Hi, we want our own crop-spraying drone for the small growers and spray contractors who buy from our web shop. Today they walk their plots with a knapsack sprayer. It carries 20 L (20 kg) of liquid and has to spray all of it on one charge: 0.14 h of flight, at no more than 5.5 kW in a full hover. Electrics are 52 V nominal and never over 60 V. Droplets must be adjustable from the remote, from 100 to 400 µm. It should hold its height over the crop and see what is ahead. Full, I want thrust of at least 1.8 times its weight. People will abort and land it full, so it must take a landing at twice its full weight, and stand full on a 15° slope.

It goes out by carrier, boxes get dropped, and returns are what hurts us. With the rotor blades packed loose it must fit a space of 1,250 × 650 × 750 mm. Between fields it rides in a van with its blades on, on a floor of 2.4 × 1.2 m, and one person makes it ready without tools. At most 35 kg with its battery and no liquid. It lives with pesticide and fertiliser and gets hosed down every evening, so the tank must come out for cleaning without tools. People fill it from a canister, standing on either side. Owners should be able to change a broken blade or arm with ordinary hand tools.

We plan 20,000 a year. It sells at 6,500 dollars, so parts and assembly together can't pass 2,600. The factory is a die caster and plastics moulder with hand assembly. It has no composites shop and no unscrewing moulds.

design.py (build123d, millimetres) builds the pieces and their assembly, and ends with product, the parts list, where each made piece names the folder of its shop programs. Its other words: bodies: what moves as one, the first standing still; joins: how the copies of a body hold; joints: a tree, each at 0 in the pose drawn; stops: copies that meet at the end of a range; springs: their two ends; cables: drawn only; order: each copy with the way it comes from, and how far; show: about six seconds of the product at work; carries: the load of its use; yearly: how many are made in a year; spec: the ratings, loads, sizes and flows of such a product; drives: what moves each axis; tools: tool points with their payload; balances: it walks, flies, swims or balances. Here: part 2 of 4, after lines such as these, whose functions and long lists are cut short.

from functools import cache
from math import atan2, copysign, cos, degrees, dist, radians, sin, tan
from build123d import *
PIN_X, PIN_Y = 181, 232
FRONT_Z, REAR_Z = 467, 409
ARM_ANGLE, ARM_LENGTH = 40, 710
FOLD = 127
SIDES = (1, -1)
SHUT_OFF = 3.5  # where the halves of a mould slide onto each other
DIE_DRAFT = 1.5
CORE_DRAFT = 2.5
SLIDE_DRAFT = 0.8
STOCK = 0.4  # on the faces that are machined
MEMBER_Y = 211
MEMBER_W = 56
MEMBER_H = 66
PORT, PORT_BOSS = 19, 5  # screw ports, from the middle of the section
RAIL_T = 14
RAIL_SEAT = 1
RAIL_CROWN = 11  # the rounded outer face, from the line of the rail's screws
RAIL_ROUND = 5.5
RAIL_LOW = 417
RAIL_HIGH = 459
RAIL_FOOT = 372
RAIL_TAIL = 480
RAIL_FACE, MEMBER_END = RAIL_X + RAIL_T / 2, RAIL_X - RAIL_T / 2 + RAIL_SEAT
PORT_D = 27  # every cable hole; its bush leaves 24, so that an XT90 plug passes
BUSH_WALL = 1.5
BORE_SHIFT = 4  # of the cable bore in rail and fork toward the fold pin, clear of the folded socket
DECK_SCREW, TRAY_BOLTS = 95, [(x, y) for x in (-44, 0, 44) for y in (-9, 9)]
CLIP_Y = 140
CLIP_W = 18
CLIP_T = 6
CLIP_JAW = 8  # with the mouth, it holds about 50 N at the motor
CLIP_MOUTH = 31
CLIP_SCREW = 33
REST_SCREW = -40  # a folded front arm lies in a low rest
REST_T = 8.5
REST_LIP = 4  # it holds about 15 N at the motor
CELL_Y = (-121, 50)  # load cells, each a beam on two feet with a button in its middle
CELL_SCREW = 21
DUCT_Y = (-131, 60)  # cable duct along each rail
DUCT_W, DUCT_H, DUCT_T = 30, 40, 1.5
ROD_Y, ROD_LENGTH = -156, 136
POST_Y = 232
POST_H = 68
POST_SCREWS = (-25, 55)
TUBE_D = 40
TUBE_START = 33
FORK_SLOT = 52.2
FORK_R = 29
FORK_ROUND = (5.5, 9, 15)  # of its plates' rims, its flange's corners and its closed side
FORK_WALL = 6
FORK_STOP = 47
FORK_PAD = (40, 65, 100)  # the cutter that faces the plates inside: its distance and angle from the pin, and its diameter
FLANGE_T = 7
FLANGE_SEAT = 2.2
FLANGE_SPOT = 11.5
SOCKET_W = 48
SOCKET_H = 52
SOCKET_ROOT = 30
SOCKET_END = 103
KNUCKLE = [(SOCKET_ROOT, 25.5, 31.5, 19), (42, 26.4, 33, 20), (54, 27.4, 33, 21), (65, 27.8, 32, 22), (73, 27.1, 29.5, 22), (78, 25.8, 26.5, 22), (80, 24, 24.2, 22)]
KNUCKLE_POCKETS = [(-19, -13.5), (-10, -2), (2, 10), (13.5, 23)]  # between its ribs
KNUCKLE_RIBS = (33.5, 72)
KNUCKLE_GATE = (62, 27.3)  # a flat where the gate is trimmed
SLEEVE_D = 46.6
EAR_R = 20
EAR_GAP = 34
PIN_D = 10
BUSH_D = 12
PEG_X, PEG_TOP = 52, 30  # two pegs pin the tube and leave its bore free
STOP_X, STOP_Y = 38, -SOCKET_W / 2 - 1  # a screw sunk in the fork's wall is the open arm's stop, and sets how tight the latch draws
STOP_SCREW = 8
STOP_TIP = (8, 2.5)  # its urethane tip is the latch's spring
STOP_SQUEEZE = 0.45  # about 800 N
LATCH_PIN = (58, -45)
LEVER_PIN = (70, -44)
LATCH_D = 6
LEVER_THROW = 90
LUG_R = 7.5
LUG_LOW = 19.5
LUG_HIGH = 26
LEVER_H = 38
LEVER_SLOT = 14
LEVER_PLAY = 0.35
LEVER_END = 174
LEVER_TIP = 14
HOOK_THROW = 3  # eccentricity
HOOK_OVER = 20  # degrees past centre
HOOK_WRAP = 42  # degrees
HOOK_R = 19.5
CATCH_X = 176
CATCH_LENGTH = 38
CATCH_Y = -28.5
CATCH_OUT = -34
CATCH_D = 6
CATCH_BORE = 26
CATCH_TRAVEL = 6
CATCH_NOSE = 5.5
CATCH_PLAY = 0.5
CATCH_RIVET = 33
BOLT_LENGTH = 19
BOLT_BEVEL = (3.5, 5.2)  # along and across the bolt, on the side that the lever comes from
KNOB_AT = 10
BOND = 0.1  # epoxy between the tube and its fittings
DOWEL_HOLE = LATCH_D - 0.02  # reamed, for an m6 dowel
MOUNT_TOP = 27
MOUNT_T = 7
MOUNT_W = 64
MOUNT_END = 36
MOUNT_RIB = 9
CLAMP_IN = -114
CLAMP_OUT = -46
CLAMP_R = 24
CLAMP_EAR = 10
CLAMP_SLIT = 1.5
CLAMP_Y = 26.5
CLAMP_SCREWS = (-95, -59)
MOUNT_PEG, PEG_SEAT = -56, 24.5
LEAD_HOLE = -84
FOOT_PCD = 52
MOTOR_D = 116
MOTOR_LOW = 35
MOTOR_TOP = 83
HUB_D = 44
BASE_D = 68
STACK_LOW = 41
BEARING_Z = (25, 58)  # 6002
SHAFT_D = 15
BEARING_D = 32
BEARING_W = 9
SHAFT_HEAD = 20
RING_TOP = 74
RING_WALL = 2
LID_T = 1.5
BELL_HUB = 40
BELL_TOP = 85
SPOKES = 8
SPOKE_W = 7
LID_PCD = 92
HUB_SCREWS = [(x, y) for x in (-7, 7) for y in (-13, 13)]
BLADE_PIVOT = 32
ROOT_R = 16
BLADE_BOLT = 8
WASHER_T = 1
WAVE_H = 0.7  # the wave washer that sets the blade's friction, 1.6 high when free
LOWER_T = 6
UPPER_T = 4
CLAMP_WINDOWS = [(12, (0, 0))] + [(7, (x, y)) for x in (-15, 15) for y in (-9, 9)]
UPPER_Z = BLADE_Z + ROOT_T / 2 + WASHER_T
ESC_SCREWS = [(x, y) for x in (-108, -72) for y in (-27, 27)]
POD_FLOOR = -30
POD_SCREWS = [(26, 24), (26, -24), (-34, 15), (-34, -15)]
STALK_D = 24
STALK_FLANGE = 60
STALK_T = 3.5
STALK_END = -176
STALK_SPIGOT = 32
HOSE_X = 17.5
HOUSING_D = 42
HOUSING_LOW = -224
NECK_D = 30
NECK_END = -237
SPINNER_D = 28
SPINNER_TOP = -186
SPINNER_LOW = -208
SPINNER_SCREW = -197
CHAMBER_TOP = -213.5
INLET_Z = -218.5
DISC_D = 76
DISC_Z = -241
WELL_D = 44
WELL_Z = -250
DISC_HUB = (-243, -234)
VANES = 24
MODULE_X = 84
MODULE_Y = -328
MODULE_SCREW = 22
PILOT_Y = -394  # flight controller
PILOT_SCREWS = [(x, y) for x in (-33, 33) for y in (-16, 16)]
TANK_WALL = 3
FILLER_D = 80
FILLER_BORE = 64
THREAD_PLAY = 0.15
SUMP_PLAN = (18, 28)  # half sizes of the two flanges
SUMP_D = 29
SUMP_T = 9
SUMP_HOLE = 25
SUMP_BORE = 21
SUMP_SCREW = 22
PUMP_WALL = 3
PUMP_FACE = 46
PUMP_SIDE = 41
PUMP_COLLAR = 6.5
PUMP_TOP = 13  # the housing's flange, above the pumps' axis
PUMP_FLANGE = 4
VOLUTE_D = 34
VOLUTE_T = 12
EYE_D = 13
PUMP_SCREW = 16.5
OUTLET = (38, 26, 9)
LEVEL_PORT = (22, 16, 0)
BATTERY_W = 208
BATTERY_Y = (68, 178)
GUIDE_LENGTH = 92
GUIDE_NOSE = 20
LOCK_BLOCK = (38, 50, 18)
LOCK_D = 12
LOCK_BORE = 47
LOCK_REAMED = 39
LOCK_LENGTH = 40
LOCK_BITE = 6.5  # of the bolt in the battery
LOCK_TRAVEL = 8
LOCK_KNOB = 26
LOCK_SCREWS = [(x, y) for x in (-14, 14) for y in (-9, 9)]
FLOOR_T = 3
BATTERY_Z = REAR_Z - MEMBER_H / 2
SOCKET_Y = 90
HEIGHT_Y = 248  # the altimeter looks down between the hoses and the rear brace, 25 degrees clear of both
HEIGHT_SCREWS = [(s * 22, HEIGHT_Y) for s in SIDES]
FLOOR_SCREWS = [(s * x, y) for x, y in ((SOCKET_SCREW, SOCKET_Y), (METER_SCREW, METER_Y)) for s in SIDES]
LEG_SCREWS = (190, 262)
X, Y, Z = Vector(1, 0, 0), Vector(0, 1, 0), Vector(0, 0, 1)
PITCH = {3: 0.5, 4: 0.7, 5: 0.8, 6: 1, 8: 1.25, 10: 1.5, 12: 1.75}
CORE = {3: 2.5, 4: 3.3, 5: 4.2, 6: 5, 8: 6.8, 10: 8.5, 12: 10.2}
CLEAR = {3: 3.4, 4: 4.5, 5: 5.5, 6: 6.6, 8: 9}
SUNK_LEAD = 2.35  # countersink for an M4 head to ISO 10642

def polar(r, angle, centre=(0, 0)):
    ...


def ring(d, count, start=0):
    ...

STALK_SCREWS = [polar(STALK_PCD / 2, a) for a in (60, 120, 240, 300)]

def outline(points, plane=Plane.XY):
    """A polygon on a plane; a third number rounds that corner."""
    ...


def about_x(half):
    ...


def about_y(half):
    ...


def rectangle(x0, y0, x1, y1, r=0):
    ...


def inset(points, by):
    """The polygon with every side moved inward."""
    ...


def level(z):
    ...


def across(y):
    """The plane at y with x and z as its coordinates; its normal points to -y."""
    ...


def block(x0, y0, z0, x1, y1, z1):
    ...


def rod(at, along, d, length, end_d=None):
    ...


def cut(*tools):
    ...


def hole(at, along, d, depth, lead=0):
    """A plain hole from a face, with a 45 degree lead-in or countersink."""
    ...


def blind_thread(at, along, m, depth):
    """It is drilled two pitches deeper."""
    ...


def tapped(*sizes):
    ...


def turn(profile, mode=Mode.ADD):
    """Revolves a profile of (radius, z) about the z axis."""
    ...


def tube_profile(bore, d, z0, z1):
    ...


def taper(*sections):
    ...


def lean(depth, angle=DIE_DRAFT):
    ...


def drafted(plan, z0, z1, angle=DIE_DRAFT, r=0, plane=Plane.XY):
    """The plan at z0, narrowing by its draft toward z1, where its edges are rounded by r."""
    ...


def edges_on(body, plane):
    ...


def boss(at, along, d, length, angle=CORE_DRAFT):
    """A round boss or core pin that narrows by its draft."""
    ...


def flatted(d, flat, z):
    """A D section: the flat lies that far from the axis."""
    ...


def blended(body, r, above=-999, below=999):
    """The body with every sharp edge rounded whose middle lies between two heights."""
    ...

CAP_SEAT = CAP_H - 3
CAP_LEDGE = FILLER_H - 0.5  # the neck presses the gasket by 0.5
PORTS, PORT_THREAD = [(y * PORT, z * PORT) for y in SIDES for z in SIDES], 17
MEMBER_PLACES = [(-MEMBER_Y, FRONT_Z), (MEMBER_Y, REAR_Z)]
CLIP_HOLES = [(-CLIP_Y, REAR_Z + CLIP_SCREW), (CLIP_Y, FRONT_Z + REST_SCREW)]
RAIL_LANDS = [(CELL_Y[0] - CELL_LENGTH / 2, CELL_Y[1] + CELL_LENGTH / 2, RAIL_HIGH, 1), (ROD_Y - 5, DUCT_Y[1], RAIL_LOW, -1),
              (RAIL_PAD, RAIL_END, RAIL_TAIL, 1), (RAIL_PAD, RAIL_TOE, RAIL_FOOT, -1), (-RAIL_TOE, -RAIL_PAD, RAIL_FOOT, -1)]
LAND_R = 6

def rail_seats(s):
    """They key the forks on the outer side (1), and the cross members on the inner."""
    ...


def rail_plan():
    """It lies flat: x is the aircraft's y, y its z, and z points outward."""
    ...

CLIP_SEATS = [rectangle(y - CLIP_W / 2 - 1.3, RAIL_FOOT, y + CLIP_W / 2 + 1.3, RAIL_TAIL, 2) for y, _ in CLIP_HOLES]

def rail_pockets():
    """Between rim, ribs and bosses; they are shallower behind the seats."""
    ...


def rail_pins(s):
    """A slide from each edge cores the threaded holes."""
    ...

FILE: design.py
@cache
def rail_casting():
    """Smooth outside, ribbed inside."""
    half, plan = RAIL_T / 2, rail_plan()
    with BuildPart() as part:
        add(drafted(inset(plan, -1.5 * STOCK), -half, RAIL_CROWN, r=RAIL_ROUND))
        cut(*rail_pockets(), *rail_pins(1), *rail_pins(-1))
        cut(*(drafted(inset(seat, STOCK), RAIL_CROWN + 1, half - RAIL_SEAT + STOCK, CORE_DRAFT, 1) for seat in rail_seats(1)))
        cut(*(drafted(seat, RAIL_CROWN + 1, half, CORE_DRAFT, 1) for seat in CLIP_SEATS))
    return part.part


@cache
def make_side_rail_a():
    half = RAIL_T / 2
    with BuildPart() as part:
        add(rail_casting())
        cut(*(Solid.extrude(outline(seat, level(s * (half - RAIL_SEAT))), Z * s * RAIL_CROWN) for s in SIDES for seat in rail_seats(s)))
        with BuildSketch():
            for y0, y1, z, s in RAIL_LANDS:
                with Locations(((y0 + y1) / 2, z + s * LAND_R)):
                    SlotCenterToCenter(y1 - y0, 2 * LAND_R)
        extrude(amount=RAIL_CROWN, both=True, mode=Mode.SUBTRACT)
        cut(*(rod((y + copysign(BORE_SHIFT, y), z, -half), Z, PORT_D, RAIL_T) for y, z in MEMBER_PLACES),
            *(rod((y + a, z + b, -half), Z, CLEAR[6], RAIL_T) for y, z in MEMBER_PLACES for a, b in PORTS),
            *(rod((y, z, -half), Z, 5, RAIL_T) for y, z in CLIP_HOLES))
        cut(*(blind_thread(*sizes) for sizes in rail_edge_holes()))
    return part.part


@cache
def make_side_rail_b():
    with BuildPart() as part:
        add(make_side_rail_a())
        mirror(about=Plane.XY, mode=Mode.REPLACE)
    return part.part


def rail_edge_holes():
    return ([((s * y, RAIL_FOOT, 0), Y, 6, 12) for y in LEG_SCREWS[1:] for s in SIDES]
            + [((s * LEG_SCREWS[0], RAIL_FOOT, 0), Y, 6, 11) for s in SIDES] + [((ROD_Y, RAIL_LOW, 0), Y, 5, 9)]
            + [((POST_Y + y, RAIL_TAIL, 0), -Y, 4, 8) for y in (0, *POST_SCREWS)]
            + [((y + s * CELL_SCREW, RAIL_HIGH, 0), -Y, 4, 8) for y in CELL_Y for s in SIDES] + [((y, RAIL_LOW, 0), Y, 4, 8) for y in CELL_Y])


DUCT = [(RAIL_T / 2 - x, z - DUCT_T) for x, z in ((0, 0), (0, DUCT_T), (DUCT_W - DUCT_T, DUCT_T), (DUCT_W - DUCT_T, DUCT_H), (DUCT_W, DUCT_H), (DUCT_W, 0))]
DUCT_MID, DUCT_HALF = sum(DUCT_Y) / 2, (DUCT_Y[1] - DUCT_Y[0]) / 2


@cache
def make_cable_duct():
    """An angle under the rail: it carries the leads and keeps the tank off them."""
    with BuildPart() as part:
        extrude(outline(DUCT, Plane.XZ), DUCT_HALF, both=True)
        cut(*(rod((0, y - DUCT_MID, 0), -Z, CLEAR[4], DUCT_T) for y in CELL_Y))
    return part.part


CLIP_REACH = PIN_X + (PIN_Y + CLIP_Y) * tan(radians(90 + ARM_ANGLE - FOLD)) - RAIL_FACE


@cache
def make_arm_clip(drilled=True):
    """x from the rail's face; the folded tube lies along z."""
    r, edge = TUBE_D / 2, RAIL_LOW - REAR_Z
    with BuildPart() as part:
        with BuildSketch():
            with Locations((CLIP_REACH, 0)):
                Circle(r + CLIP_JAW)
            add(outline([(0, CLIP_SCREW + 8), (CLIP_T, CLIP_SCREW + 8), (CLIP_T, 26), (CLIP_REACH - 12, 17), (CLIP_REACH - 12, -17), (12, -12, 8),
                         (CLIP_T, edge - CLIP_T), (-5, edge - CLIP_T), (-5, edge), (0, edge)]))
            add(outline([(CLIP_T, 20.5, 1), (CLIP_REACH - 22, 15, 1), (CLIP_REACH - 28.5, 0, 20), (CLIP_REACH - 25, -9.5, 1), (15, -7, 4),
                         (CLIP_T, edge + 1, 4)]), mode=Mode.SUBTRACT)
            with Locations((CLIP_REACH, 0)):
                Circle(r, mode=Mode.SUBTRACT)
            add(outline(about_x([(CLIP_REACH + 3, CLIP_MOUTH / 2), (CLIP_REACH + 14.5, CLIP_MOUTH / 2), (CLIP_REACH + 30, CLIP_MOUTH / 2 + 12)])),
                mode=Mode.SUBTRACT)  # mouth with lead-in
        extrude(amount=CLIP_W / 2, both=True)
        if drilled:
            hole((0, CLIP_SCREW, 0), X, CLEAR[5], CLIP_T)
    return part.part


@cache
def make_arm_rest(drilled=True):
    """x from the rail's face. The folded tube presses the finger down, rides over its lip and stops against its horn."""
    r = TUBE_D / 2
    low, lip = -r - REST_T, CLIP_REACH + (r * r - (r - REST_LIP) ** 2) ** 0.5
    with BuildPart() as part:
        with BuildSketch():
            add(outline([(0, REST_SCREW - 7), (CLIP_T, REST_SCREW - 7, 2), (CLIP_T, low - 1, 1.5), (CLIP_REACH + 6, low, 30), (lip + 14, -r - 5, 1.5),
                         (lip + 14, -r - 1, 1.5), (lip + 1, REST_LIP - r, 2), (CLIP_REACH, REST_LIP - r), (CLIP_REACH - 16, -r / 2),
                         (CLIP_REACH - 23, -r / 2, 4), (CLIP_REACH - 31, -r, 8), (CLIP_T, -r, 3), (CLIP_T, -r / 2, 2), (0, -r / 2)]))
            with Locations((CLIP_REACH, 0)):
                Circle(r, mode=Mode.SUBTRACT)
            with Locations((CLIP_REACH - r + 1.5, -r - 0.5)):  # cored
                Circle(4.5, mode=Mode.SUBTRACT)
        extrude(amount=CLIP_W / 2, both=True)
        if drilled:
            hole((0, REST_SCREW, 0), X, CLEAR[5], CLIP_T)
    return part.part


def post_body(wall):
    rows = [(-wall, -18, 47, 14), (POST_H / 2, -15, 24, 13), (POST_H - wall, -12.2, 12.2, 12)]
    return blended(taper(*(outline(inset(rectangle(-w, y0, w, y1, w - 1), wall), level(z)) for z, y0, y1, w in rows)), 3 - wall, above=POST_H - 5)


@cache
def make_antenna_post():
    with BuildPart() as part:
        add(post_body(0))
        ears = rectangle(-RAIL_T / 2, POST_SCREWS[0] - 6, RAIL_T / 2, POST_SCREWS[1] + 7, 5)
        add(taper(outline(ears), outline(inset(ears, 0.2), level(3))))
        cut(post_body(2), *(rod((0, y, 0), Z, CLEAR[4], 3) for y in POST_SCREWS))
    return part.part


TRAY_BEND = 3
TRAY_HALF = BATTERY_W / 2 + TRAY_BEND + FLOOR_T
TRAY_SIDE = 20
TRAY_SPAN = (BATTERY_Y[0] + 2, BATTERY_Y[1] - 4)


@cache
def make_battery_tray():
    inner = TRAY_HALF - FLOOR_T
    with BuildPart() as part:
        extrude(outline(about_y([(TRAY_HALF, -FLOOR_T, TRAY_BEND + FLOOR_T), (TRAY_HALF, TRAY_SIDE), (inner, TRAY_SIDE), (inner, 0, TRAY_BEND)]),
                        across(TRAY_SPAN[1])), TRAY_SPAN[1] - TRAY_SPAN[0])
        extrude(outline(about_y([(60, TRAY_SPAN[1] - 5), (56, MEMBER_Y + 20, 8), (30, HEIGHT_Y + 22, 8)])), -FLOOR_T)
        extrude(outline(rectangle(-27, SOCKET_Y - 9, 27, SOCKET_Y + 9, 3)), -FLOOR_T, mode=Mode.SUBTRACT)
        cut(*(rod((x, MEMBER_Y + y, 0), -Z, CLEAR[4], FLOOR_T) for x, y in TRAY_BOLTS), *(rod((x, y, 0), -Z, CLEAR[3], FLOOR_T) for x, y in HEIGHT_SCREWS))
        for x, y in FLOOR_SCREWS:
            hole((x, y, 0), -Z, CLEAR[4], FLOOR_T, SUNK_LEAD)
        for s in SIDES:  # cooling air
            extrude(outline(rectangle(s * 52, 86, s * 86, 158, 8)), -FLOOR_T, mode=Mode.SUBTRACT)
    return part.part


GUIDE_DEPTH, GUIDE_NECK, GUIDE_HALF = 18, 10, 11
GUIDE = about_y([(6, 0), (6, -GUIDE_NECK), (GUIDE_HALF, -GUIDE_NECK), (GUIDE_HALF, -GUIDE_DEPTH)])
GUIDE_WALL, GUIDE_POCKETS = 2.6, [(2.6, 9), (19, 47), (57, 101)]


def guide_holes():
    places = [(0, -GUIDE_DEPTH, MEMBER_H / 2 + t * PORT) for t in SIDES]
    return [rod(at, Y, CLEAR[4] + 0.35, GUIDE_DEPTH, CLEAR[4]) + rod(at, Y, CLEAR[4] + 2 * SUNK_LEAD, SUNK_LEAD, CLEAR[4]) + rod(at, -Y, 12, 30) for at in places]


@cache
def make_battery_guide():
    """Its head runs on as a nose, tapered both ways, that finds the battery's slot."""
    top, neck, wall, draft = GUIDE_LENGTH + GUIDE_NOSE, -GUIDE_NECK, GUIDE_WALL, 0.6
    with BuildPart() as part:
        add(drafted([(neck, 0), (neck, GUIDE_LENGTH), (neck - 2.5, top, 1), (2.5 - GUIDE_DEPTH, top, 1), (-GUIDE_DEPTH, GUIDE_LENGTH), (-GUIDE_DEPTH, 0)],
                    0, GUIDE_HALF, draft, plane=Plane.YZ))
        add(drafted([(0, 0), (0, GUIDE_LENGTH - 1.5, 2), (neck - 2, GUIDE_LENGTH - 1), (neck - 2, 0)], 0, GUIDE[0][0], draft, plane=Plane.YZ))
        extrude(outline([(0, -1), (GUIDE_HALF, -1), (GUIDE_HALF, GUIDE_LENGTH), (GUIDE_HALF - 5, top + 1), (0, top + 1)], Plane.XZ), 20, both=True,
                mode=Mode.INTERSECT)
        pocket = lambda y0, y1, z0, z1, floor: drafted(rectangle(y0, z0, y1, z1, 1.2), GUIDE_HALF, floor, 1, 0.8, Plane.YZ)
        head = (wall - GUIDE_DEPTH, neck - wall)
        for z0, z1 in GUIDE_POCKETS:
            cut(pocket(*head, z0, z1, wall / 2), pocket(neck + 0.2, -wall, z0, min(z1, GUIDE_LENGTH - 3.5), wall / 2))
        cut(pocket(head[0] + 0.1, head[1] - 0.1, 5, 60, 6.2))
        mirror(about=Plane.YZ)
        cut(*guide_holes())
    return part.part


LOCK_FACE, LOCK_Z = MEMBER_Y - MEMBER_W / 2, BATTERY_Z + MEMBER_H + LOCK_BLOCK[2] / 2
LOCK_TIP = BATTERY_Y[1] - LOCK_BITE
LOCK_PROFILE = [(0, 0), (LOCK_D / 2 - 1.1, 0), (LOCK_D / 2 - 0.1, 1), (LOCK_D / 2 - 0.1, LOCK_LENGTH), (0, LOCK_LENGTH)]
LOCK_SPRING = (11, 0.9, LOCK_FACE + LOCK_BORE - LOCK_TIP - LOCK_LENGTH)  # outside, wire, fitted length


def lock_core():
    return boss((0, -30, 0), Y, LOCK_D + 0.2, LOCK_BORE + 30, 0.55)


@cache
def make_lock_block(reamed=True):
    """A barrel on four legs."""
    (w, length, h), knob = LOCK_BLOCK, LOCK_TIP + LOCK_KNOB - LOCK_FACE
    with BuildPart() as part:
        add(rod((0, 0, 0), Y, h - 1, length))
        extrude(outline(about_x([(0, 0), (lean(h, 1), h), (length - lean(h, 1), h), (length, 0)]), Plane.YZ), h, both=True, mode=Mode.INTERSECT)
        add(drafted(rectangle(-w / 2, MEMBER_W / 2 - 14, w / 2, MEMBER_W / 2 + 14, 5), 0, -2.5, 1))
        for x, y in LOCK_SCREWS:
            add(boss((x, MEMBER_W / 2 + y, 0), -Z, 9, h / 2, 1))
            cut(rod((x, MEMBER_W / 2 + y, 0), -Z, CLEAR[4], h / 2, CLEAR[4] + 0.2))
        cut(lock_core(), drafted(rectangle(-2.3, knob - 2.1, 2.3, knob + LOCK_TRAVEL + 2.1, 2.1), h / 2, 4, 1.5))
        if reamed:
            hole((0, 0, 0), Y, LOCK_D, LOCK_REAMED, 0.6)
    return part.part


@cache
def make_lock_bolt():
    """A ramp on the battery pushes it back; it springs into the battery when that is fully home."""
    with BuildPart() as part:
        turn(LOCK_PROFILE)
        hole((0, -LOCK_D, LOCK_KNOB), Y, 4, 2 * LOCK_D)
    return part.part


def coil(d, wire, length):
    with BuildPart() as part:
        turn(tube_profile(d - 2 * wire, d, 0, length))
    return part.part


@cache
def make_lock_spring():
    return coil(*LOCK_SPRING)


# Arm hinge and latch

FLANGE_BACK = RAIL_FACE - RAIL_SEAT - PIN_X
FLANGE_MID = PIN_Y - MEMBER_Y
FLANGE_BORE = FLANGE_MID - BORE_SHIFT
FLANGE = Plane((0, 0, 0), x_dir=(*polar(1, 90 + ARM_ANGLE), 0), z_dir=(*polar(1, ARM_ANGLE), 0))  # x along the rail, z square to it


def on_flange(along, out):
    return tuple(FLANGE.from_local_coords((along, 0, out)))[:2]


FLANGE_FACE, STOP_BOSS = FLANGE_BACK + FLANGE_T, STOP_SQUEEZE - SOCKET_W / 2 - STOP_TIP[1] - STOP_SCREW
FLANGE_HOLES = [FLANGE.from_local_coords((FLANGE_MID + a, b, FLANGE_FACE)) for a, b in PORTS]
FLANGE_PORT = FLANGE.from_local_coords((FLANGE_BORE, 0, FLANGE_FACE))


@cache
def fork_room():
    """What the die's slide forms, square to the flange: the room for socket and lever, and the flange's holes."""
    depth, sections = 150, []
    for out in (FLANGE_FACE, FLANGE_FACE + depth):
        wall = (STOP_Y - out * sin(radians(ARM_ANGLE))) / cos(radians(ARM_ANGLE))
        half = FORK_SLOT / 2 - 2.5 * STOCK + lean(out - FLANGE_FACE, SLIDE_DRAFT)
        sections.append(outline(rectangle(wall, -half, 120, half, 9), FLANGE.offset(out)))
    room = taper(*sections)
    room = room.fillet(2, edges_on(room, FLANGE.offset(FLANGE_FACE)))
    half = LUG_LOW + lean(depth, CORE_DRAFT)
    lever = drafted(rectangle(-70, -half, 60, half, 9), FORK_STOP + depth, FORK_STOP, CORE_DRAFT, 2, Plane.YZ)
    pins = [boss(FLANGE_PORT + FLANGE.z_dir * 2, -FLANGE.z_dir, PORT_D - STOCK, FLANGE_T + 4),
            *(boss(at + FLANGE.z_dir * 2, -FLANGE.z_dir, FLANGE_SPOT, FLANGE_SEAT + 2) for at in FLANGE_HOLES)]
    return room + lever + pins


@cache
def fork_casting():
    half, closed, (qx, qy), r = MEMBER_H / 2, STOP_Y - FORK_WALL, LATCH_PIN, FORK_R
    back, edge = FLANGE_BACK - STOCK - lean(half), FLANGE_MID + MEMBER_W / 2
    rim, corner, side = FORK_ROUND
    sweep_half = (90 + ARM_ANGLE) / 4
    ear = [(*polar(r / cos(radians(sweep_half)), k * sweep_half), r - 0.2) for k in (3, 1)]
    plan = [on_flange(edge, back - 20), (*on_flange(edge, FLANGE_FACE + 6), 7), (*on_flange(r, FLANGE_FACE + 1), 2), *ear, (r, closed - 20),
            (-r, closed - 20)]
    bracket = [(0, STOP_Y + 3), (qx - 4, STOP_Y + 3, 14), (qx + LUG_R, qy + 10, 14), (qx + LUG_R, qy - LUG_R, LUG_R - 0.1),
               (qx - LUG_R, qy - LUG_R, LUG_R - 0.1), (qx - LUG_R, STOP_BOSS, 6), (STOP_X - 9, STOP_BOSS, 12), (0, closed + 3)]
    with BuildPart() as part:
        add(drafted(plan, 0, half, r=rim))
        extrude(outline([(closed, 0), (closed + lean(half), half + 0.2, side), (90, half + 0.2), (90, 0)], Plane.YZ), 100, both=True, mode=Mode.INTERSECT)
        extrude(outline([(edge - 0.2, 0), (edge - 0.2 - lean(half), half + 0.2, corner), (-90, half + 0.2), (-90, 0)], FLANGE), 100, both=True,
                mode=Mode.INTERSECT)
        add(drafted(bracket, 0, LUG_HIGH, r=2.5))
        split(bisect_by=Plane(FLANGE.z_dir * back, z_dir=FLANGE.z_dir - Z * lean(1)))
        mirror(about=Plane.XY)
        cut(fork_room())
    return part.part


@cache
def make_hinge_fork():
    half, (distance, angle, cutter) = MEMBER_H / 2, FORK_PAD
    with BuildPart() as part:
        add(fork_casting())
        split(bisect_by=FLANGE.offset(FLANGE_BACK))
        hole((*polar(distance, angle), -FORK_SLOT / 2), Z, cutter, FORK_SLOT)
        hole(FLANGE_PORT, -FLANGE.z_dir, PORT_D, FLANGE_T)
        hole((STOP_X, STOP_Y, 0), -Y, 10, STOP_Y - STOP_BOSS)
        cut(*(rod(at, -FLANGE.z_dir, CLEAR[6], FLANGE_T) for at in FLANGE_HOLES))
        for s in SIDES:
            hole((0, 0, s * half), Z * -s, PIN_D, half, 0.5)
            hole((*LATCH_PIN, s * LUG_HIGH), Z * -s, LATCH_D, LUG_HIGH, 0.3)
    return part.part


@cache
def socket_cores():
    """What the die's two slides form: the tube's seat, and the gap between the ears with the cable way."""
    depth, mouth = 80, TUBE_D - STOCK
    seat = boss((SOCKET_END + depth, 0, 0), -X, mouth + 2 * lean(depth, SLIDE_DRAFT), depth + SOCKET_END - TUBE_START - STOCK, SLIDE_DRAFT)
    seat = seat.fillet(1, edges_on(seat, Plane.YZ.offset(TUBE_START + STOCK)))
    half = EAR_GAP / 2 + lean(depth - SOCKET_ROOT, SLIDE_DRAFT)
    gap = drafted(rectangle(-40, -half, 40, half, 5), SOCKET_ROOT - depth, SOCKET_ROOT, SLIDE_DRAFT, 1.4, Plane.YZ)
    return seat, gap + boss((SOCKET_ROOT, 0, 0), X, PORT_D - STOCK, TUBE_START + STOCK - SOCKET_ROOT)


@cache
def socket_casting():
    w, pad, (px, py) = SOCKET_W / 2, SOCKET_H / 2 - 1, LEVER_PIN
    section = lambda x, reach, h, r: outline([(-w, 0), (lean(h) - w, h, r), (reach - lean(h), h, r), (reach, 0)], Plane.YZ.offset(x)).outer_wire()
    lug = [(px - 18, 3 - w), (px - 18, 1 - w), (px - LUG_R, -w - 4, 8), (px - LUG_R, py - LUG_R, LUG_R - 0.1), (px + LUG_R, py - LUG_R, LUG_R - 0.1),
           (px + LUG_R, 3 - w)]
    wall = rod((0, 0, 0), X, SLEEVE_D + 1, SOCKET_END) + boss((PEG_X, 0, 0), Z, 14, PEG_TOP)
    with BuildPart() as part:
        add(Solid.make_loft([section(x - (x == SOCKET_ROOT), *sizes) for x, *sizes in KNUCKLE]))
        split(bisect_by=Plane((SOCKET_ROOT - 0.7, 0, 0), z_dir=X - Z * lean(1)))
        for y0, y1 in KNUCKLE_POCKETS:
            cut(drafted(rectangle(KNUCKLE_RIBS[0], y0, KNUCKLE_RIBS[1], y1, 2.6), MEMBER_H / 2 + 1, 12, CORE_DRAFT, 1.2) - wall)
        split(bisect_by=Plane(Y * KNUCKLE_GATE[1], z_dir=-Y - Z * lean(1)))
        cut(boss((PEG_X, 0, MEMBER_H / 2 + 1), -Z, 9, MEMBER_H / 2 + 1 - PEG_TOP), boss((PEG_X, 0, PEG_TOP), -Z, CORE[6] - STOCK, 8))
        add(drafted(about_x([(SOCKET_ROOT + 2, EAR_R - 1), (-EAR_R, EAR_R + 0.6, EAR_R - 0.2)]), 0, pad - 0.6, r=2.5))  # the cables pass between the ears
        add(boss((0, 0, pad - 1), Z, 20, 1 + STOCK, 30))
        add(drafted(lug, 0, LEVER_SLOT / 2 - LEVER_PLAY, r=1))
        cut(boss((px, py, LEVER_SLOT / 2), -Z, LATCH_D - 2 * STOCK, LEVER_SLOT / 2),
            drafted(rectangle(px - 5, py + 7, px + 4, -w - 0.2, 2), LEVER_SLOT / 2, 2, CORE_DRAFT, 1))
        mirror(about=Plane.XY)
        add(rod((KNUCKLE[-2][0], 0, 0), X, SLEEVE_D, SOCKET_END - KNUCKLE[-2][0]))
        cut(*socket_cores())
    return part.part


@cache
def make_arm_socket():
    pad = SOCKET_H / 2 - 1
    with BuildPart() as part:
        add(socket_casting())
        hole((SOCKET_END, 0, 0), -X, TUBE_D + 2 * BOND, SOCKET_END - TUBE_START, 0.6)
        hole((TUBE_START, 0, 0), -X, PORT_D, TUBE_START - SOCKET_ROOT)
        for s in SIDES:
            hole((0, 0, s * pad), Z * s, 22, 1)
            hole((0, 0, s * pad), Z * -s, BUSH_D, pad, 0.3)
            hole((*LEVER_PIN, s * (LEVER_SLOT / 2 - LEVER_PLAY)), Z * -s, DOWEL_HOLE, LEVER_SLOT / 2, 0.3)
            hole((PEG_X, 0, s * PEG_TOP), Z * -s, 6, PEG_TOP)
    return part.part


HOOK_REACH = dist(LEVER_PIN, LATCH_PIN)
HOOK_SHUT = degrees(atan2(LATCH_PIN[1] - LEVER_PIN[1], LATCH_PIN[0] - LEVER_PIN[0]))
HOOK_FREE, HOOK_HUB = HOOK_SHUT + LEVER_THROW, HOOK_REACH - LATCH_D / 2 - 0.05


def hook_sector(start, end):
    return [LEVER_PIN, *(polar(40, start + (end - start) * k / 2, LEVER_PIN) for k in range(3))]


@cache
def hook_throat():
    """The latch pin's way through the lever, which is milled: the eccentric, and the way out as the arm folds."""
    pin, centre = LATCH_D / 2, polar(-HOOK_THROW, HOOK_SHUT + HOOK_OVER, LEVER_PIN)
    disc = lambda at, r: Face(Wire.make_circle(r, Plane((*at, 0))))
    leaving = Location((*polar(HOOK_REACH, HOOK_FREE, LEVER_PIN), 0), (0, 0, degrees(atan2(LATCH_PIN[1], LATCH_PIN[0])) - 90 + LEVER_THROW))
    with BuildSketch() as throat:
        add((disc(centre, dist(centre, LATCH_PIN) + pin) - disc(LEVER_PIN, HOOK_HUB)) & outline(hook_sector(HOOK_SHUT, HOOK_FREE)))
        add([disc(LATCH_PIN, pin), leaving * disc((0, 0), pin), leaving * outline(rectangle(0, -pin, 12, pin))])
    return throat.sketch


def lever_slot():
    """For the socket's lug; the die's slide forms it."""
    depth = 70
    half = LEVER_SLOT / 2 + lean(depth - 10, SLIDE_DRAFT)
    return drafted(rectangle(-75, -half, -12, half, 6), LEVER_PIN[0] + 21 - depth, LEVER_PIN[0] + 21, SLIDE_DRAFT, 4, Plane.YZ)


@cache
def lever_casting():
    pivot, half, draft = LEVER_PIN, LEVER_H / 2, 1
    tongue, heel = CATCH_Y + CATCH_D / 2 + CATCH_PLAY, polar(HOOK_REACH + 5, HOOK_FREE + 14, pivot)
    around = lambda r, angle, corner: (*polar(r, angle, pivot), corner)
    with BuildPart() as part:
        add(boss((*pivot, 0), Z, 2 * HOOK_R, half, draft))
        cut(drafted(hook_sector(HOOK_SHUT + HOOK_WRAP, HOOK_FREE + 75), half, 0, draft))
        add(boss((*pivot, 0), Z, 2 * HOOK_HUB - 0.4, half, draft))
        add(drafted([pivot, polar(HOOK_REACH, HOOK_FREE, pivot), heel, (LEVER_END - 12, tongue, 20), (LEVER_END, tongue), (LEVER_END, tongue + 1.2),
                     (LEVER_END - 2.3, tongue + 4), (LEVER_END - 20, tongue + 4, 20), (pivot[0] + 27, pivot[1] + 0.6, 8), polar(HOOK_R - 1, 45, pivot)],
                    0, half, draft))
        cut(drafted([around(7.5, -25, 1.5), around(12.5, -45, 2), around(25, -9, 1.5), around(16.5, 15, 6), around(18, 65, 12), around(18, 115, 12), around(16.5, 150, 2),
                     around(8, 150, 2), around(8.5, 100, 5), around(8.5, 40, 5)], half, LEVER_SLOT / 2 + 4, CORE_DRAFT, 1))  # cored
        cut(boss((*pivot, half), -Z, LATCH_D - STOCK, half),
            drafted([around(r, HOOK_SHUT + a, corner) for r, a, corner in ((14.2, -6, 1.5), (14.8, 22, 8), (14.4, 50, 0), (9.8, 50, 0), (10, 22, 6), (9.8, -6, 1.5))],
                    half, 0, draft))  # the throat, with stock
        extrude(outline([(40, 0), (40, half), (pivot[0] + 22, half, 30), (LEVER_END - 10, LEVER_TIP / 2), (LEVER_END + 5, LEVER_TIP / 2), (LEVER_END + 5, 0)],
                        Plane.XZ), 80, mode=Mode.INTERSECT)
        mirror(about=Plane.XY)
        cut(lever_slot())
    return part.part


@cache
def make_latch_lever():
    """An eccentric hook draws the socket against the stop screw's springy tip, which gives as the hook passes centre."""
    with BuildPart() as part:
        add(lever_casting())
        extrude(hook_throat(), LEVER_H / 2, both=True, mode=Mode.SUBTRACT)
        hole((*LEVER_PIN, LEVER_H / 2), -Z, LATCH_D + 0.05, LEVER_H, 0.3)
    return part.part


# Headed pins: shank, head across and high, length to the groove, and the groove and thickness of a DIN 6799 clip
PIN_PLAY = 0.6
HINGE_PIN = (PIN_D - 0.03, 17, 3, MEMBER_H + PIN_PLAY, 9, 1.1)
LATCH_BOLT = (LATCH_D - 0.02, 10, 2, 2 * LUG_HIGH + PIN_PLAY, 5, 0.7)
BLADE_STUD = (BLADE_BOLT, 14, 2.5, UPPER_Z + UPPER_T + WAVE_H - BELL_TOP - 2.5, 6, 10.5)  # the nut's washer seats on its shoulder


def pin_profile(d, head_d, head_h, grip, groove, clip):
    """From under the head, without the groove."""
    end = grip + clip + 2
    return [(0, head_h), (head_d / 2 - 1, head_h), (head_d / 2, head_h - 0.8), (head_d / 2, 0), (d / 2, 0), (d / 2, 0.6 - end), (d / 2 - 0.6, -end), (0, -end)]


def headed_pin(sizes):
    d, _, _, grip, groove, clip = sizes
    with BuildPart() as part:
        turn(pin_profile(*sizes))
        turn(tube_profile(groove, d, -grip - clip - 0.05, -grip), Mode.SUBTRACT)
    return part.part


@cache
def make_hinge_pin():
    return headed_pin(HINGE_PIN)


@cache
def make_latch_pin():
    return headed_pin(LATCH_BOLT)


BOLT_X = CATCH_X - CATCH_NOSE
RIVET_HOLE = 4.1


@cache
def make_catch_block():
    with BuildPart() as part:
        extrude(outline([(-17.8, -8), (CATCH_OUT, -8, 3), (CATCH_OUT, 8, 3), (-17.8, 8)], Plane.YZ.offset(CATCH_X)), CATCH_LENGTH)
        hole((CATCH_X, 0, 0), X, TUBE_D + 2 * BOND, CATCH_LENGTH)
        hole((CATCH_X, CATCH_Y, 0), X, CATCH_D, CATCH_BORE)
        hole((CATCH_X + CATCH_RIVET, CATCH_OUT, 0), Y, RIVET_HOLE, -CATCH_OUT)
        knob = BOLT_X + KNOB_AT
        extrude(outline(rectangle(knob - 1.5, -1.6, knob + CATCH_TRAVEL + 1.5, 1.6, 1.55), across(CATCH_OUT)),
                CATCH_OUT - CATCH_Y, mode=Mode.SUBTRACT)
    return part.part


BOLT_R = CATCH_D / 2 - 0.03
SPRING_D = 5.4
SPRING_WIRE = 0.45
SPRING_LENGTH = CATCH_BORE + CATCH_NOSE - BOLT_LENGTH


@cache
def make_catch_bolt():
    with BuildPart() as part:
        turn(rectangle(0, 0, BOLT_R, BOLT_LENGTH))
        side = -CATCH_D / 2
        extrude(outline([(side, 0), (side + BOLT_BEVEL[1], 0), (side, BOLT_BEVEL[0])], Plane.YZ), CATCH_D, both=True, mode=Mode.SUBTRACT)
        hole((0, -CATCH_D, KNOB_AT), Y, 3, 2 * CATCH_D)
    return part.part


@cache
def make_catch_spring():
    return coil(SPRING_D, SPRING_WIRE, SPRING_LENGTH)


# Motor

def mount_core():
    """The tube's bore as the die's slide forms it."""
    return Rot(180, 0, 0) * boss((CLAMP_IN - 2, 0, 0), X, TUBE_D - STOCK, CLAMP_OUT - CLAMP_IN + 3, SLIDE_DRAFT)


def mount_pockets():
    """Cored from above, on both sides of the tube and for the bearing and the leads."""
    top, wall = MOUNT_TOP + STOCK, rod((CLAMP_IN, 0, 0), X, 2 * CLAMP_R, CLAMP_OUT - CLAMP_IN)
    waist, edge = PORT_D / 2 + 3.3, CLAMP_R - 2.4
    plan = [(CLAMP_IN + 3.5, 9, 2), (LEAD_HOLE - 16, 9, 2), (LEAD_HOLE - 7, waist, 12), (LEAD_HOLE + 7, waist, 12), (LEAD_HOLE + 16, 9, 2),
            (CLAMP_OUT - 3, 9, 2), (CLAMP_OUT - 3, edge, 2), (CLAMP_IN + 3.5, edge, 2)]
    return [*(drafted([(x, s * y, r) for x, y, r in plan], top, 13, CORE_DRAFT, 1) - wall for s in SIDES),
            *(boss((x, y, top), -Z, CORE[4] - 0.2, 9, DIE_DRAFT) for x, y in ESC_SCREWS), *(boss((x, CLAMP_Y + 0.5, top), -Z, 5, 10) for x in CLAMP_SCREWS),
            boss((0, 0, top), -Z, BEARING_D - 4, MOUNT_T + STOCK), boss((LEAD_HOLE, 0, top), -Z, PORT_D - STOCK, top - 12)]

@cache
def mount_casting():
    half, top, under, r = MOUNT_W / 2, MOUNT_TOP + STOCK, MOUNT_TOP - MOUNT_T, CLAMP_R
    with BuildPart() as part:
        extrude(outline(about_y([(r - lean(r), -r, r - 0.2), (r + lean(top), top)]), Plane.YZ.offset(CLAMP_IN - 1)), CLAMP_OUT - CLAMP_IN + 2)
        add(drafted(rectangle(CLAMP_IN - 0.5, -half, CLAMP_OUT, half), top, -r), mode=Mode.INTERSECT)
        add(drafted(about_x([(MOUNT_END, half + 0.6, 8), (CLAMP_IN - 0.5, half + 0.6, 3)]), top, under))
        for s in SIDES:
            add(drafted(rectangle(CLAMP_OUT - 6, s * 21.6, -10, s * 25.8, 1.5), under, MOUNT_RIB, r=1))
        for x, y in ESC_SCREWS:
            add(drafted(rectangle(x - 4.5, copysign(19, y), x + 4.5, copysign(half - 0.3, y), 4), under, 15, r=1))
        for x in CLAMP_SCREWS:
            add(drafted(rectangle(x - 4.8, 19, x + 4.8, half - 0.3, 4), under, -CLAMP_EAR, 1))
        add(boss((MOUNT_PEG, 0, 3.5 - PEG_SEAT), -Z, 11, 3.5, 15))
        cut(mount_core(), *mount_pockets())
    return part.part


@cache
def make_motor_mount():
    half, under = MOUNT_W / 2, MOUNT_TOP - MOUNT_T
    with BuildPart() as part:
        add(mount_casting())
        split(bisect_by=level(MOUNT_TOP), keep=Keep.BOTTOM)
        hole((CLAMP_IN - 1, 0, 0), X, TUBE_D + 0.05, CLAMP_OUT - CLAMP_IN + 1.5, 2)
        cut(block(CLAMP_IN - 1, 10, -CLAMP_SLIT / 2, CLAMP_OUT, half, CLAMP_SLIT / 2))
        for x in CLAMP_SCREWS:
            hole((x, CLAMP_Y, -CLAMP_EAR), Z, CLEAR[4], CLAMP_EAR)
            tapped((x, CLAMP_Y, 0), Z, 4, 12)
        hole((MOUNT_PEG, 0, -PEG_SEAT), Z, 4, CLAMP_R)
        hole((LEAD_HOLE, 0, MOUNT_TOP), -Z, PORT_D, MOUNT_TOP)
        hole((LEAD_HOLE, 0, MOUNT_TOP), -Z, PORT_D + 4, BUSH_WALL)
        hole((0, 0, MOUNT_TOP), -Z, BEARING_D + 0.1, MOUNT_TOP - BEARING_Z[0])  # the lower bearing is the motor's pilot
        cut(*(rod((x, y, under), Z, CLEAR[5], MOUNT_T) for x, y in ring(FOOT_PCD, 4)), *(rod((x, y, under), Z, 4, MOUNT_T) for x, y in POD_SCREWS))
        for x, y in ESC_SCREWS:
            tapped((x, y, MOUNT_TOP), -Z, 4, 8)
    return part.part


LIP = BEARING_Z[1] + BEARING_W
BASE_OUTSIDE = [(BASE_D / 2 - 0.5, MOUNT_TOP), (BASE_D / 2, MOUNT_TOP + 0.5), (BASE_D / 2, MOTOR_LOW), (HUB_D / 2 + 1.2, MOTOR_LOW),
                (HUB_D / 2 + 1.2, STACK_LOW), (HUB_D / 2 - 0.02, STACK_LOW),
                (HUB_D / 2 - 0.02, LIP + 1.4), (HUB_D / 2 - 0.6, LIP + 2)]
BEARING_SEAT = BEARING_D - 0.02  # N7
BASE_INSIDE = [(BEARING_D / 2 + 0.5, MOUNT_TOP), (BEARING_SEAT / 2, MOUNT_TOP + 0.5), (BEARING_SEAT / 2, LIP),
               (BEARING_D / 2 - 2, LIP), (BEARING_D / 2 - 2, LIP + 2)]


@cache
def make_motor_base():
    with BuildPart() as part:
        turn(BASE_OUTSIDE + BASE_INSIDE[::-1])
        cut(*(rod((x, y, MOUNT_TOP), Z, 5, MOTOR_LOW - MOUNT_TOP) for x, y in ring(FOOT_PCD, 4)))
    return part.part


SPACER_LENGTH = BEARING_Z[1] - BEARING_Z[0] - BEARING_W
INNER_SPACER, OUTER_SPACER = (SHAFT_D + 0.2, 19), (BEARING_D - 3.5, BEARING_D - 0.1)


def spacer(bore, d):
    with BuildPart() as part:
        turn(tube_profile(bore, d, 0, SPACER_LENGTH))
    return part.part


@cache
def make_inner_spacer():
    return spacer(*INNER_SPACER)


@cache
def make_outer_spacer():
    return spacer(*OUTER_SPACER)


SHAFT_END, SHAFT_THREAD = BEARING_Z[0] + 0.5, 12
SHAFT_PROFILE = [(0, SHAFT_END), (SHAFT_D / 2 - 0.6, SHAFT_END), (SHAFT_D / 2, SHAFT_END + 0.6), (SHAFT_D / 2, LIP), (SHAFT_D / 2 + 0.02, LIP + 1),
                 (SHAFT_D / 2 + 0.02, BELL_TOP),
                 (SHAFT_HEAD / 2 - 0.02, BELL_TOP), (SHAFT_HEAD / 2 - 0.02, BELL_TOP + 2.5), (SHAFT_HEAD / 2 - 0.5, BELL_TOP + 3), (0, BELL_TOP + 3)]


@cache
def make_motor_shaft():
    with BuildPart() as part:
        turn(SHAFT_PROFILE)
        tapped((0, 0, SHAFT_END), Z, 6, SHAFT_THREAD)
    return part.part


RETAINER = (CLEAR[6], 20, 3)


@cache
def make_shaft_retainer():
    with BuildPart() as part:
        turn(tube_profile(RETAINER[0], RETAINER[1], 0, RETAINER[2]))
    return part.part


VANE_TOP = MOTOR_TOP - LID_T
SPOKE_LOW = RING_TOP - 1
RIM_TOP = RING_TOP + 2
RIM_R = MOTOR_D / 2 - RING_WALL - 3
BELL_BOSS = 19.2
RING_SEAT = MOTOR_D / 2 - RING_WALL - 0.03
BELL_SEAT = [(RING_SEAT - 0.5, RING_TOP - 4), (RING_SEAT, RING_TOP - 3.5), (RING_SEAT, RING_TOP), (MOTOR_D / 2, RING_TOP), (MOTOR_D / 2, RIM_TOP + 0.5)]


def bell_pockets():
    """The hub is cored from below."""
    plan = about_x([(10.8, 6.5, 1.8), (16, 10, 1.8), (18.8, 3.5, 6)])
    return [Rot(0, 0, a) * core for a in (0, 180) for core in (drafted(plan, SPOKE_LOW, VANE_TOP - 1.5, CORE_DRAFT, 1), boss((0, 15, SPOKE_LOW), Z, 6, 7.5))]


@cache
def bell_casting():
    """Its spokes and the lid make a fan that draws air up through the windings."""
    pitch, side, r, bore = 360 / SPOKES, SPOKE_W / 2, MOTOR_D / 2, SHAFT_D / 2 - STOCK
    edge = lambda x, r: [(x, side, r), (*tuple(Vector(x, -side).rotate(Axis.Z, pitch))[:2], r)]
    with BuildPart() as part:
        turn([(bore, LIP - STOCK), (BELL_BOSS / 2, LIP - STOCK), (BELL_BOSS / 2 + 0.2, SPOKE_LOW, 0.8), (RIM_R, SPOKE_LOW), (RIM_R + 0.2, RING_TOP - 4),
              (RING_SEAT + STOCK, RING_TOP - 4), (RING_SEAT + STOCK + 0.1, RING_TOP - STOCK), (r + STOCK, RING_TOP - STOCK), (r + STOCK + 0.1, RIM_TOP),
              (r - 0.05, RIM_TOP), (r - 0.2, VANE_TOP), (BELL_HUB / 2, VANE_TOP), (BELL_HUB / 2 - 0.1, BELL_TOP + STOCK), (bore, BELL_TOP + STOCK),
              (bore - 0.3, RIM_TOP)])
        window = drafted(edge(22, 4.2) + edge(RIM_R - 2, 4.2)[::-1], RIM_TOP, SPOKE_LOW, -CORE_DRAFT)
        outlet = drafted(edge(22, 4.2) + edge(MOTOR_D, 0)[::-1], RIM_TOP, BELL_TOP, -DIE_DRAFT)
        for tool in (window, outlet):
            cut(*(Rot(0, 0, pitch * k) * tool for k in range(SPOKES)))
        cut(*bell_pockets(), *(boss((x, y, RIM_TOP), Z * s, CORE[4] - 0.6, 10, -DIE_DRAFT) for x, y in HUB_SCREWS for s in SIDES))
    return part.part


@cache
def make_motor_bell():
    with BuildPart() as part:
        add(bell_casting())
        turn([(0, LIP), (BELL_SEAT[0][0], LIP), *BELL_SEAT, (MOTOR_D / 2, BELL_TOP), (0, BELL_TOP)], Mode.INTERSECT)
        hole((0, 0, BELL_TOP), -Z, SHAFT_D, BELL_TOP - LIP, 0.5)
        cut(*(rod((x, y, SPOKE_LOW), Z, 3, 12) for x, y in ring(LID_PCD, 4)), *(rod((x, y, SPOKE_LOW), Z, 4, 12) for x, y in HUB_SCREWS))
    return part.part


@cache
def make_motor_lid():
    with BuildPart() as part:
        with BuildSketch():
            Circle(MOTOR_D / 2)
            Circle(BELL_HUB / 2 + 0.2, mode=Mode.SUBTRACT)
            with Locations(ring(LID_PCD, 4)):
                Circle(CLEAR[3] / 2, mode=Mode.SUBTRACT)
        extrude(amount=LID_T)
    return part.part


def clamp_plan(waist):
    end = BLADE_PIVOT + ROOT_R - 1
    return about_y([(16, -waist, 12), (end, -ROOT_R + 2, 11), (end, ROOT_R - 2, 11), (16, waist, 12)])


@cache
def make_lower_clamp():
    with BuildPart() as part:
        extrude(outline(clamp_plan(BELL_HUB / 2)), LOWER_T)
        hole((0, 0, 0), Z, SHAFT_HEAD, LOWER_T)
        for x, y in HUB_SCREWS:
            hole((x, y, LOWER_T), -Z, CLEAR[4], LOWER_T, SUNK_LEAD)
        for s in SIDES:
            cut(rod((s * BLADE_PIVOT, 0, 0), Z, BLADE_BOLT, LOWER_T), rod((s * BLADE_PIVOT, 0, 0), Z, BLADE_STUD[1] + 0.5, BLADE_STUD[2]))
    return part.part


@cache
def make_upper_clamp():
    with BuildPart() as part:
        with BuildSketch():
            add(outline(clamp_plan(BELL_HUB / 2 - 2)))
            for d, at in CLAMP_WINDOWS:
                with Locations(at):
                    Circle(d / 2, mode=Mode.SUBTRACT)
            with GridLocations(2 * BLADE_PIVOT, 0, 2, 1):
                Circle(BLADE_BOLT / 2 + 0.05, mode=Mode.SUBTRACT)
        extrude(amount=UPPER_T)
    return part.part


def stud_profile(stock=0):
    """The blade bolt is 0.06 larger next to its head, where it is pressed into the lower clamp. Stock: for grinding."""
    d, head_d, head_h, shoulder, m, thread = BLADE_STUD
    seat, tight, free, end = LOWER_T - head_h, d / 2 + (stock or 0.02), d / 2 + (stock or -0.01), shoulder + thread
    r = m / 2 - 0.325 * PITCH[m] * bool(stock)
    return [(0, head_h), (head_d / 2 - 0.6, head_h), (head_d / 2, head_h - 0.6), (head_d / 2, 0), (tight, 0), (tight, -seat), (free, -seat - 0.5),
            (free, -shoulder), (r, -shoulder), (r, 0.8 - end), (m / 2 - 0.8, -end), (0, -end)]


@cache
def make_blade_bolt():
    with BuildPart() as part:
        turn(stud_profile())
    return part.part


@cache
def make_friction_washer():
    with BuildPart() as part:
        turn(tube_profile(BLADE_BOLT + 0.3, 2 * ROOT_R - 4, 0, WASHER_T))
    return part.part


# Spraying

STALK_WAIST = (8.7, STALK_END + 11)
STALK_UPPER = [(18, POD_FLOOR), (13.5, POD_FLOOR - 24), (9.9, POD_FLOOR - 29), STALK_WAIST]
STALK_LOWER = [STALK_WAIST, (12.6, STALK_END + 3), (12.8, SPINNER_TOP)]
STALK_PIN = STALK_END - 5
STALK_PILOTS = [((0, s * STALK_SPIGOT / 2, STALK_PIN), Y * -s, 4.1, 6) for s in SIDES]  # for the tips of the housing's screws
WEEP = (-HOUSING_D / 2, 0, SPINNER_TOP + 1), X, 3, 10  # through housing and stalk: nothing stands on the motor


def stalk_holes():
    """For the flange's screws and the hose."""
    return [*(rod((x, y, POD_FLOOR), -Z, 3.8, STALK_T + 1) for x, y in STALK_SCREWS), rod((HOSE_X, 0, POD_FLOOR), -Z, 9.4, 34, 8.6)]


@cache
def make_atomizer_stalk(drilled=True):
    r, low, spigot = STALK_D / 2, POD_FLOOR - STALK_T, STALK_SPIGOT / 2 - 0.1
    with BuildPart() as part:
        turn(STALK_UPPER[::-1] + [(21.5, POD_FLOOR), (21.5, low + 0.1), (19.9, low - 0.4, 1.6), (16, POD_FLOOR - 26),
                                  (r, POD_FLOOR - 31, 3), (r, STALK_END + 11, 3), (HOUSING_D / 2, STALK_END + 1.5),
                                  (HOUSING_D / 2, STALK_END), (spigot, STALK_END), (spigot - 0.1, SPINNER_TOP)] + STALK_LOWER[:0:-1])
        flange = outline(about_y([(0, low - 0.3), (STALK_FLANGE / 2, low + 0.1), (STALK_FLANGE / 2, POD_FLOOR)]), Plane.YZ.offset(-STALK_FLANGE))  # drafted from the parting
        add(Solid.extrude(flange, X * 2 * STALK_FLANGE) & rod((0, 0, POD_FLOOR), -Z, STALK_FLANGE, 5) - rod((0, 0, POD_FLOOR), -Z, 39, 5))
        gusset = taper(*(outline(about_x([(tip, 1), (root, 1.3)]), level(z)) for root, tip, z in ((19, 29.5, low + 1), (14.5, 16.5, POD_FLOOR - 25))))
        add([Rot(0, 0, a) * gusset for a in (90, 180, 270)])
        cut(*stalk_holes())
        if drilled:
            cut(*(rod(*h) for h in (*STALK_PILOTS, WEEP)))
    return part.part


HOUSING_OUTSIDE = [(HOUSING_D / 2, STALK_END), (HOUSING_D / 2, HOUSING_LOW + 1), (HOUSING_D / 2 - 1, HOUSING_LOW),
                   (NECK_D / 2, HOUSING_LOW), (NECK_D / 2, NECK_END)]
MOTOR_CAVITY = [(STALK_SPIGOT / 2 + 0.5, STALK_END), (STALK_SPIGOT / 2, STALK_END - 0.5), (STALK_SPIGOT / 2, SPINNER_TOP - 0.5),
                (SPINNER_D / 2, SPINNER_TOP - 0.5), (SPINNER_D / 2, SPINNER_LOW),
                (6, SPINNER_LOW), (6, SPINNER_LOW - 4)]
CHAMBER_D, SHAFT_HOLE = 22, 6


@cache
def make_atomizer_housing():
    """It leads the motor's heat into the liquid and the rotor's wash."""
    with BuildPart() as part:
        turn(HOUSING_OUTSIDE + [(CHAMBER_D / 2, NECK_END), (CHAMBER_D / 2, CHAMBER_TOP), (SHAFT_HOLE / 2, CHAMBER_TOP),
                                (SHAFT_HOLE / 2, SPINNER_LOW - 4)] + MOTOR_CAVITY[::-1])
        hole((HOUSING_D / 2, 0, INLET_Z), -X, 6, 12)
        hole((-HOUSING_D / 2, 0, SPINNER_SCREW), X, 4, 8)
        hole(*WEEP)
        for s in SIDES:
            hole((0, s * HOUSING_D / 2, STALK_PIN), Y * -s, 4, 8)
    return part.part


DISC_UNDER = [(5, DISC_HUB[0], 0.8), (6, WELL_Z, 2), (WELL_D / 2 - 3, WELL_Z, 3), (WELL_D / 2 + 2, DISC_Z - 2, 1), (DISC_D / 2, DISC_Z - 2)]


def curved_vane(r0, r1, sweep_back, thick, z0, z1):
    points = [polar(r0 + (r1 - r0) * f, sweep_back * f * f) for f in (0, 0.5, 1)]
    return Solid.extrude(Face(Edge.make_three_point_arc(*((x, y, z0) for x, y in points)).offset_2d(thick / 2)), Z * (z1 - z0))


@cache
def make_atomizer_disc():
    with BuildPart() as part:
        turn([(0, DISC_HUB[0])] + DISC_UNDER + [(DISC_D / 2 - 0.2, DISC_Z), (WELL_D / 2 + 1, DISC_Z, 1), (WELL_D / 2 - 4, WELL_Z + 2, 1), (8, WELL_Z + 2, 1),
                                                (7, DISC_HUB[0] + 2, 1), (4.6, DISC_HUB[0] + 3, 1), (4.4, DISC_HUB[1]), (0, DISC_HUB[1])])
        vane = curved_vane(WELL_D / 2 + 2.5, DISC_D / 2 - 2, -12, 1.4, DISC_Z - 0.5, DISC_Z + 2.5)
        add([Rot(0, 0, 360 * k / VANES) * vane for k in range(VANES)])
        extrude(flatted(4.05, 1.55, DISC_HUB[0]), 10, dir=Z, mode=Mode.SUBTRACT)
    return part.part


SUMP_OUTLINE = about_y([(7, -SUMP_PLAN[1], 6), (SUMP_PLAN[0] + 1, -9, 12), (SUMP_PLAN[0] + 1.4, 0), (SUMP_PLAN[0] + 1, 9, 12), (7, SUMP_PLAN[1], 6)])
STRAINER_SEAT = (26, 1.5)


@cache
def make_sump_flange():  # hot-plate welded to the tank
    seat, plate = STRAINER_SEAT, 3.5 - SUMP_T
    with BuildPart() as part:
        add(drafted(SUMP_OUTLINE, -SUMP_T, plate, 2))
        turn([(0, plate), (SUMP_D / 2 + 1.5, plate), (SUMP_D / 2 + 0.1, plate + 1.4), (SUMP_D / 2, 0), (SUMP_HOLE / 2 - 0.1, 0), (SUMP_HOLE / 2 - 0.3, TANK_WALL),
              (0, TANK_WALL)])
        for s in SIDES:
            add([boss((0, s * SUMP_SCREW, plate), Z, 11.6, -plate - 0.5, 1), drafted(rectangle(-1.2, s * 12, 1.2, s * (SUMP_SCREW - 4)), plate, -1, 1)])
            cut(rod((0, s * SUMP_SCREW, -SUMP_T), Z, 6, SUMP_T, 5.84))
        cut(boss((0, 0, -SUMP_T), Z, SUMP_BORE, SUMP_T + TANK_WALL, 1), rod((0, 0, -SUMP_T), Z, *seat))
    return part.part


PUMP_SCREWS = [(y * PUMP_SCREW, z * PUMP_SCREW) for y in SIDES for z in SIDES]
SEAL_BORE = 27
SEAL_CORD = 2
SEAL_GROOVE = (3.2, 1.5)
PORT_DEPTH = 9
SPIGOT_LENGTH = 4
SPIGOT_SEAL = (31, 1.5)
SPIGOT_GROOVE = 31.7
IMPELLER_BACK = 4.5
IMPELLER_H = 7
PUMP_PORTS = [((s * OUTLET[0], *OUTLET[1:]), 8, OUTLET[1] - 8) for s in SIDES] + [(LEVEL_PORT, 6, LEVEL_PORT[1] - 3)]  # place, thread and depth


@cache
def pump_cores():
    """What the mould's slides form: each volute with its eye and screw holes, and the sump face with inlet, seal groove and screw holes."""
    floor, r, depth = PUMP_FACE - VOLUTE_T, VOLUTE_D / 2, 40
    room = [(0, 0), (0, EYE_D / 2 - 0.1), (floor, EYE_D / 2 + 0.3, 1), (floor, r - 0.08, 1.5), (PUMP_FACE - 0.5, r + 0.03), (PUMP_FACE, r + 0.5),
            (PUMP_FACE, 0)]
    volute = Solid.revolve(outline(room, Plane.XZ), 360, Axis.X) + [
        block(PUMP_FACE, -depth, -depth, PUMP_FACE + depth, depth, depth), *(rod((PUMP_FACE, a, b), -X, 2.4, PUMP_COLLAR, 2.25) for a, b in PUMP_SCREWS)]
    volutes = [volute, volute.mirror(Plane.YZ)]
    groove = outline(tube_profile(SEAL_BORE, SEAL_BORE + 2 * SEAL_GROOVE[0], PUMP_TOP - SEAL_GROOVE[1], PUMP_TOP), Plane.XZ)
    face = drafted(rectangle(-27, -36, 27, 36), PUMP_TOP + depth, PUMP_TOP, SHUT_OFF) + [
        Solid.revolve(groove, 360, Axis.Z), drafted(rectangle(-11, -5.5, 11, 5.5, 5), PUMP_TOP, 0, 1) - volutes,
        *(rod((0, s * SUMP_SCREW, PUMP_TOP), -Z, CLEAR[5] + 0.2, PUMP_FLANGE + 0.5, CLEAR[5]) for s in SIDES)]
    return *volutes, face


def sump_face():
    """The housing's flange; its underside has draft from the parting."""
    long, under = SUMP_PLAN[1], PUMP_TOP - PUMP_FLANGE
    wedge = outline(about_y([(0, under - 0.4), (long + 1, under + 0.1), (long + 1, PUMP_TOP)]), Plane.YZ.offset(-long))
    return Solid.extrude(outline(SUMP_OUTLINE), Z * 2 * PUMP_TOP) & Solid.extrude(wedge, X * 2 * long)


@cache
def make_pump_housing(drilled=True):
    """Two volutes back to back; the inlet from the sump divides to both eyes."""
    side, floor, tube, under = PUMP_SIDE / 2, PUMP_FACE - VOLUTE_T, EYE_D / 2 + PUMP_WALL, PUMP_TOP - PUMP_FLANGE
    cup, wide = VOLUTE_D / 2 + PUMP_WALL - 0.2, SUMP_PLAN[0]
    with BuildPart() as part:
        revolve(outline([(0, 0), (0, tube), (floor - PUMP_WALL - 0.4, tube, 2), (floor - PUMP_WALL + 0.2, cup, 3), (PUMP_FACE, cup), (PUMP_FACE, 0)], Plane.XZ), Axis.X)
        for s in SIDES:
            add(drafted(rectangle(PUMP_FACE - PUMP_COLLAR, -side, PUMP_FACE + 1, side), 0, s * side, 1, plane=Plane.XZ)
                & Solid.extrude(outline(rectangle(-side, -side, side, side, 4), Plane.YZ), X * PUMP_FACE))
        add(boss((OUTLET[0], 10, OUTLET[2]), Y, 14, OUTLET[1] - 10, 1))
        cut(boss(OUTLET, -Y, CORE[8] - 0.2, PUMP_PORTS[0][2], 0.6))
        mirror(about=Plane.YZ)
        add(boss((LEVEL_PORT[0], 0, 0), Y, 12, LEVEL_PORT[1], 1))
        cut(boss(LEVEL_PORT, -Y, CORE[6] - 0.2, PUMP_PORTS[2][2], 0.6))
        add([drafted(rectangle(-wide, 2, wide, under + 1), 0, s * (tube - 2.5), 2, plane=Plane.XZ) for s in SIDES])
        add(sump_face())
        cut(*pump_cores())
        for at, m, depth in PUMP_PORTS * drilled:
            cut(rod(at, -Y, m, PORT_DEPTH), rod(at, -Y, CORE[m], depth))
    return part.part


@cache
def make_impeller():
    with BuildPart() as part:
        turn([(0, 0), (VOLUTE_D / 2 - 3, 0), (VOLUTE_D / 2 - 3, 1.8), (4.6, 1.8), (4.4, IMPELLER_H), (0, IMPELLER_H)])
        vane = taper(outline(rectangle(4, -0.9, VOLUTE_D / 2 - 3.2, 0.9), level(1)),
                     outline(rectangle(4, -0.7, VOLUTE_D / 2 - 3.4, 0.7), level(IMPELLER_H)))
        add([Rot(0, 0, 60 * k) * vane for k in range(6)])
        extrude(flatted(5.05, 2.05, 0), IMPELLER_H, dir=Z, mode=Mode.SUBTRACT)
    return part.part


GASKET = (FILLER_BORE - 2, FILLER_D + 2 * THREAD_PLAY + 0.4, CAP_SEAT - CAP_LEDGE)


@cache
def make_cap_gasket():
    """A little larger than its seat, so that it stays in the cap."""
    with BuildPart() as part:
        turn(tube_profile(GASKET[0], GASKET[1], 0, GASKET[2]))
    return part.part


# Electronics bay

DECK_BEND = 2
MODULE_SCREWS = [(s * MODULE_X, MODULE_Y + t * MODULE_SCREW) for s in SIDES for t in SIDES]
DAMPERS = [(x, PILOT_Y + y) for x, y in PILOT_SCREWS]
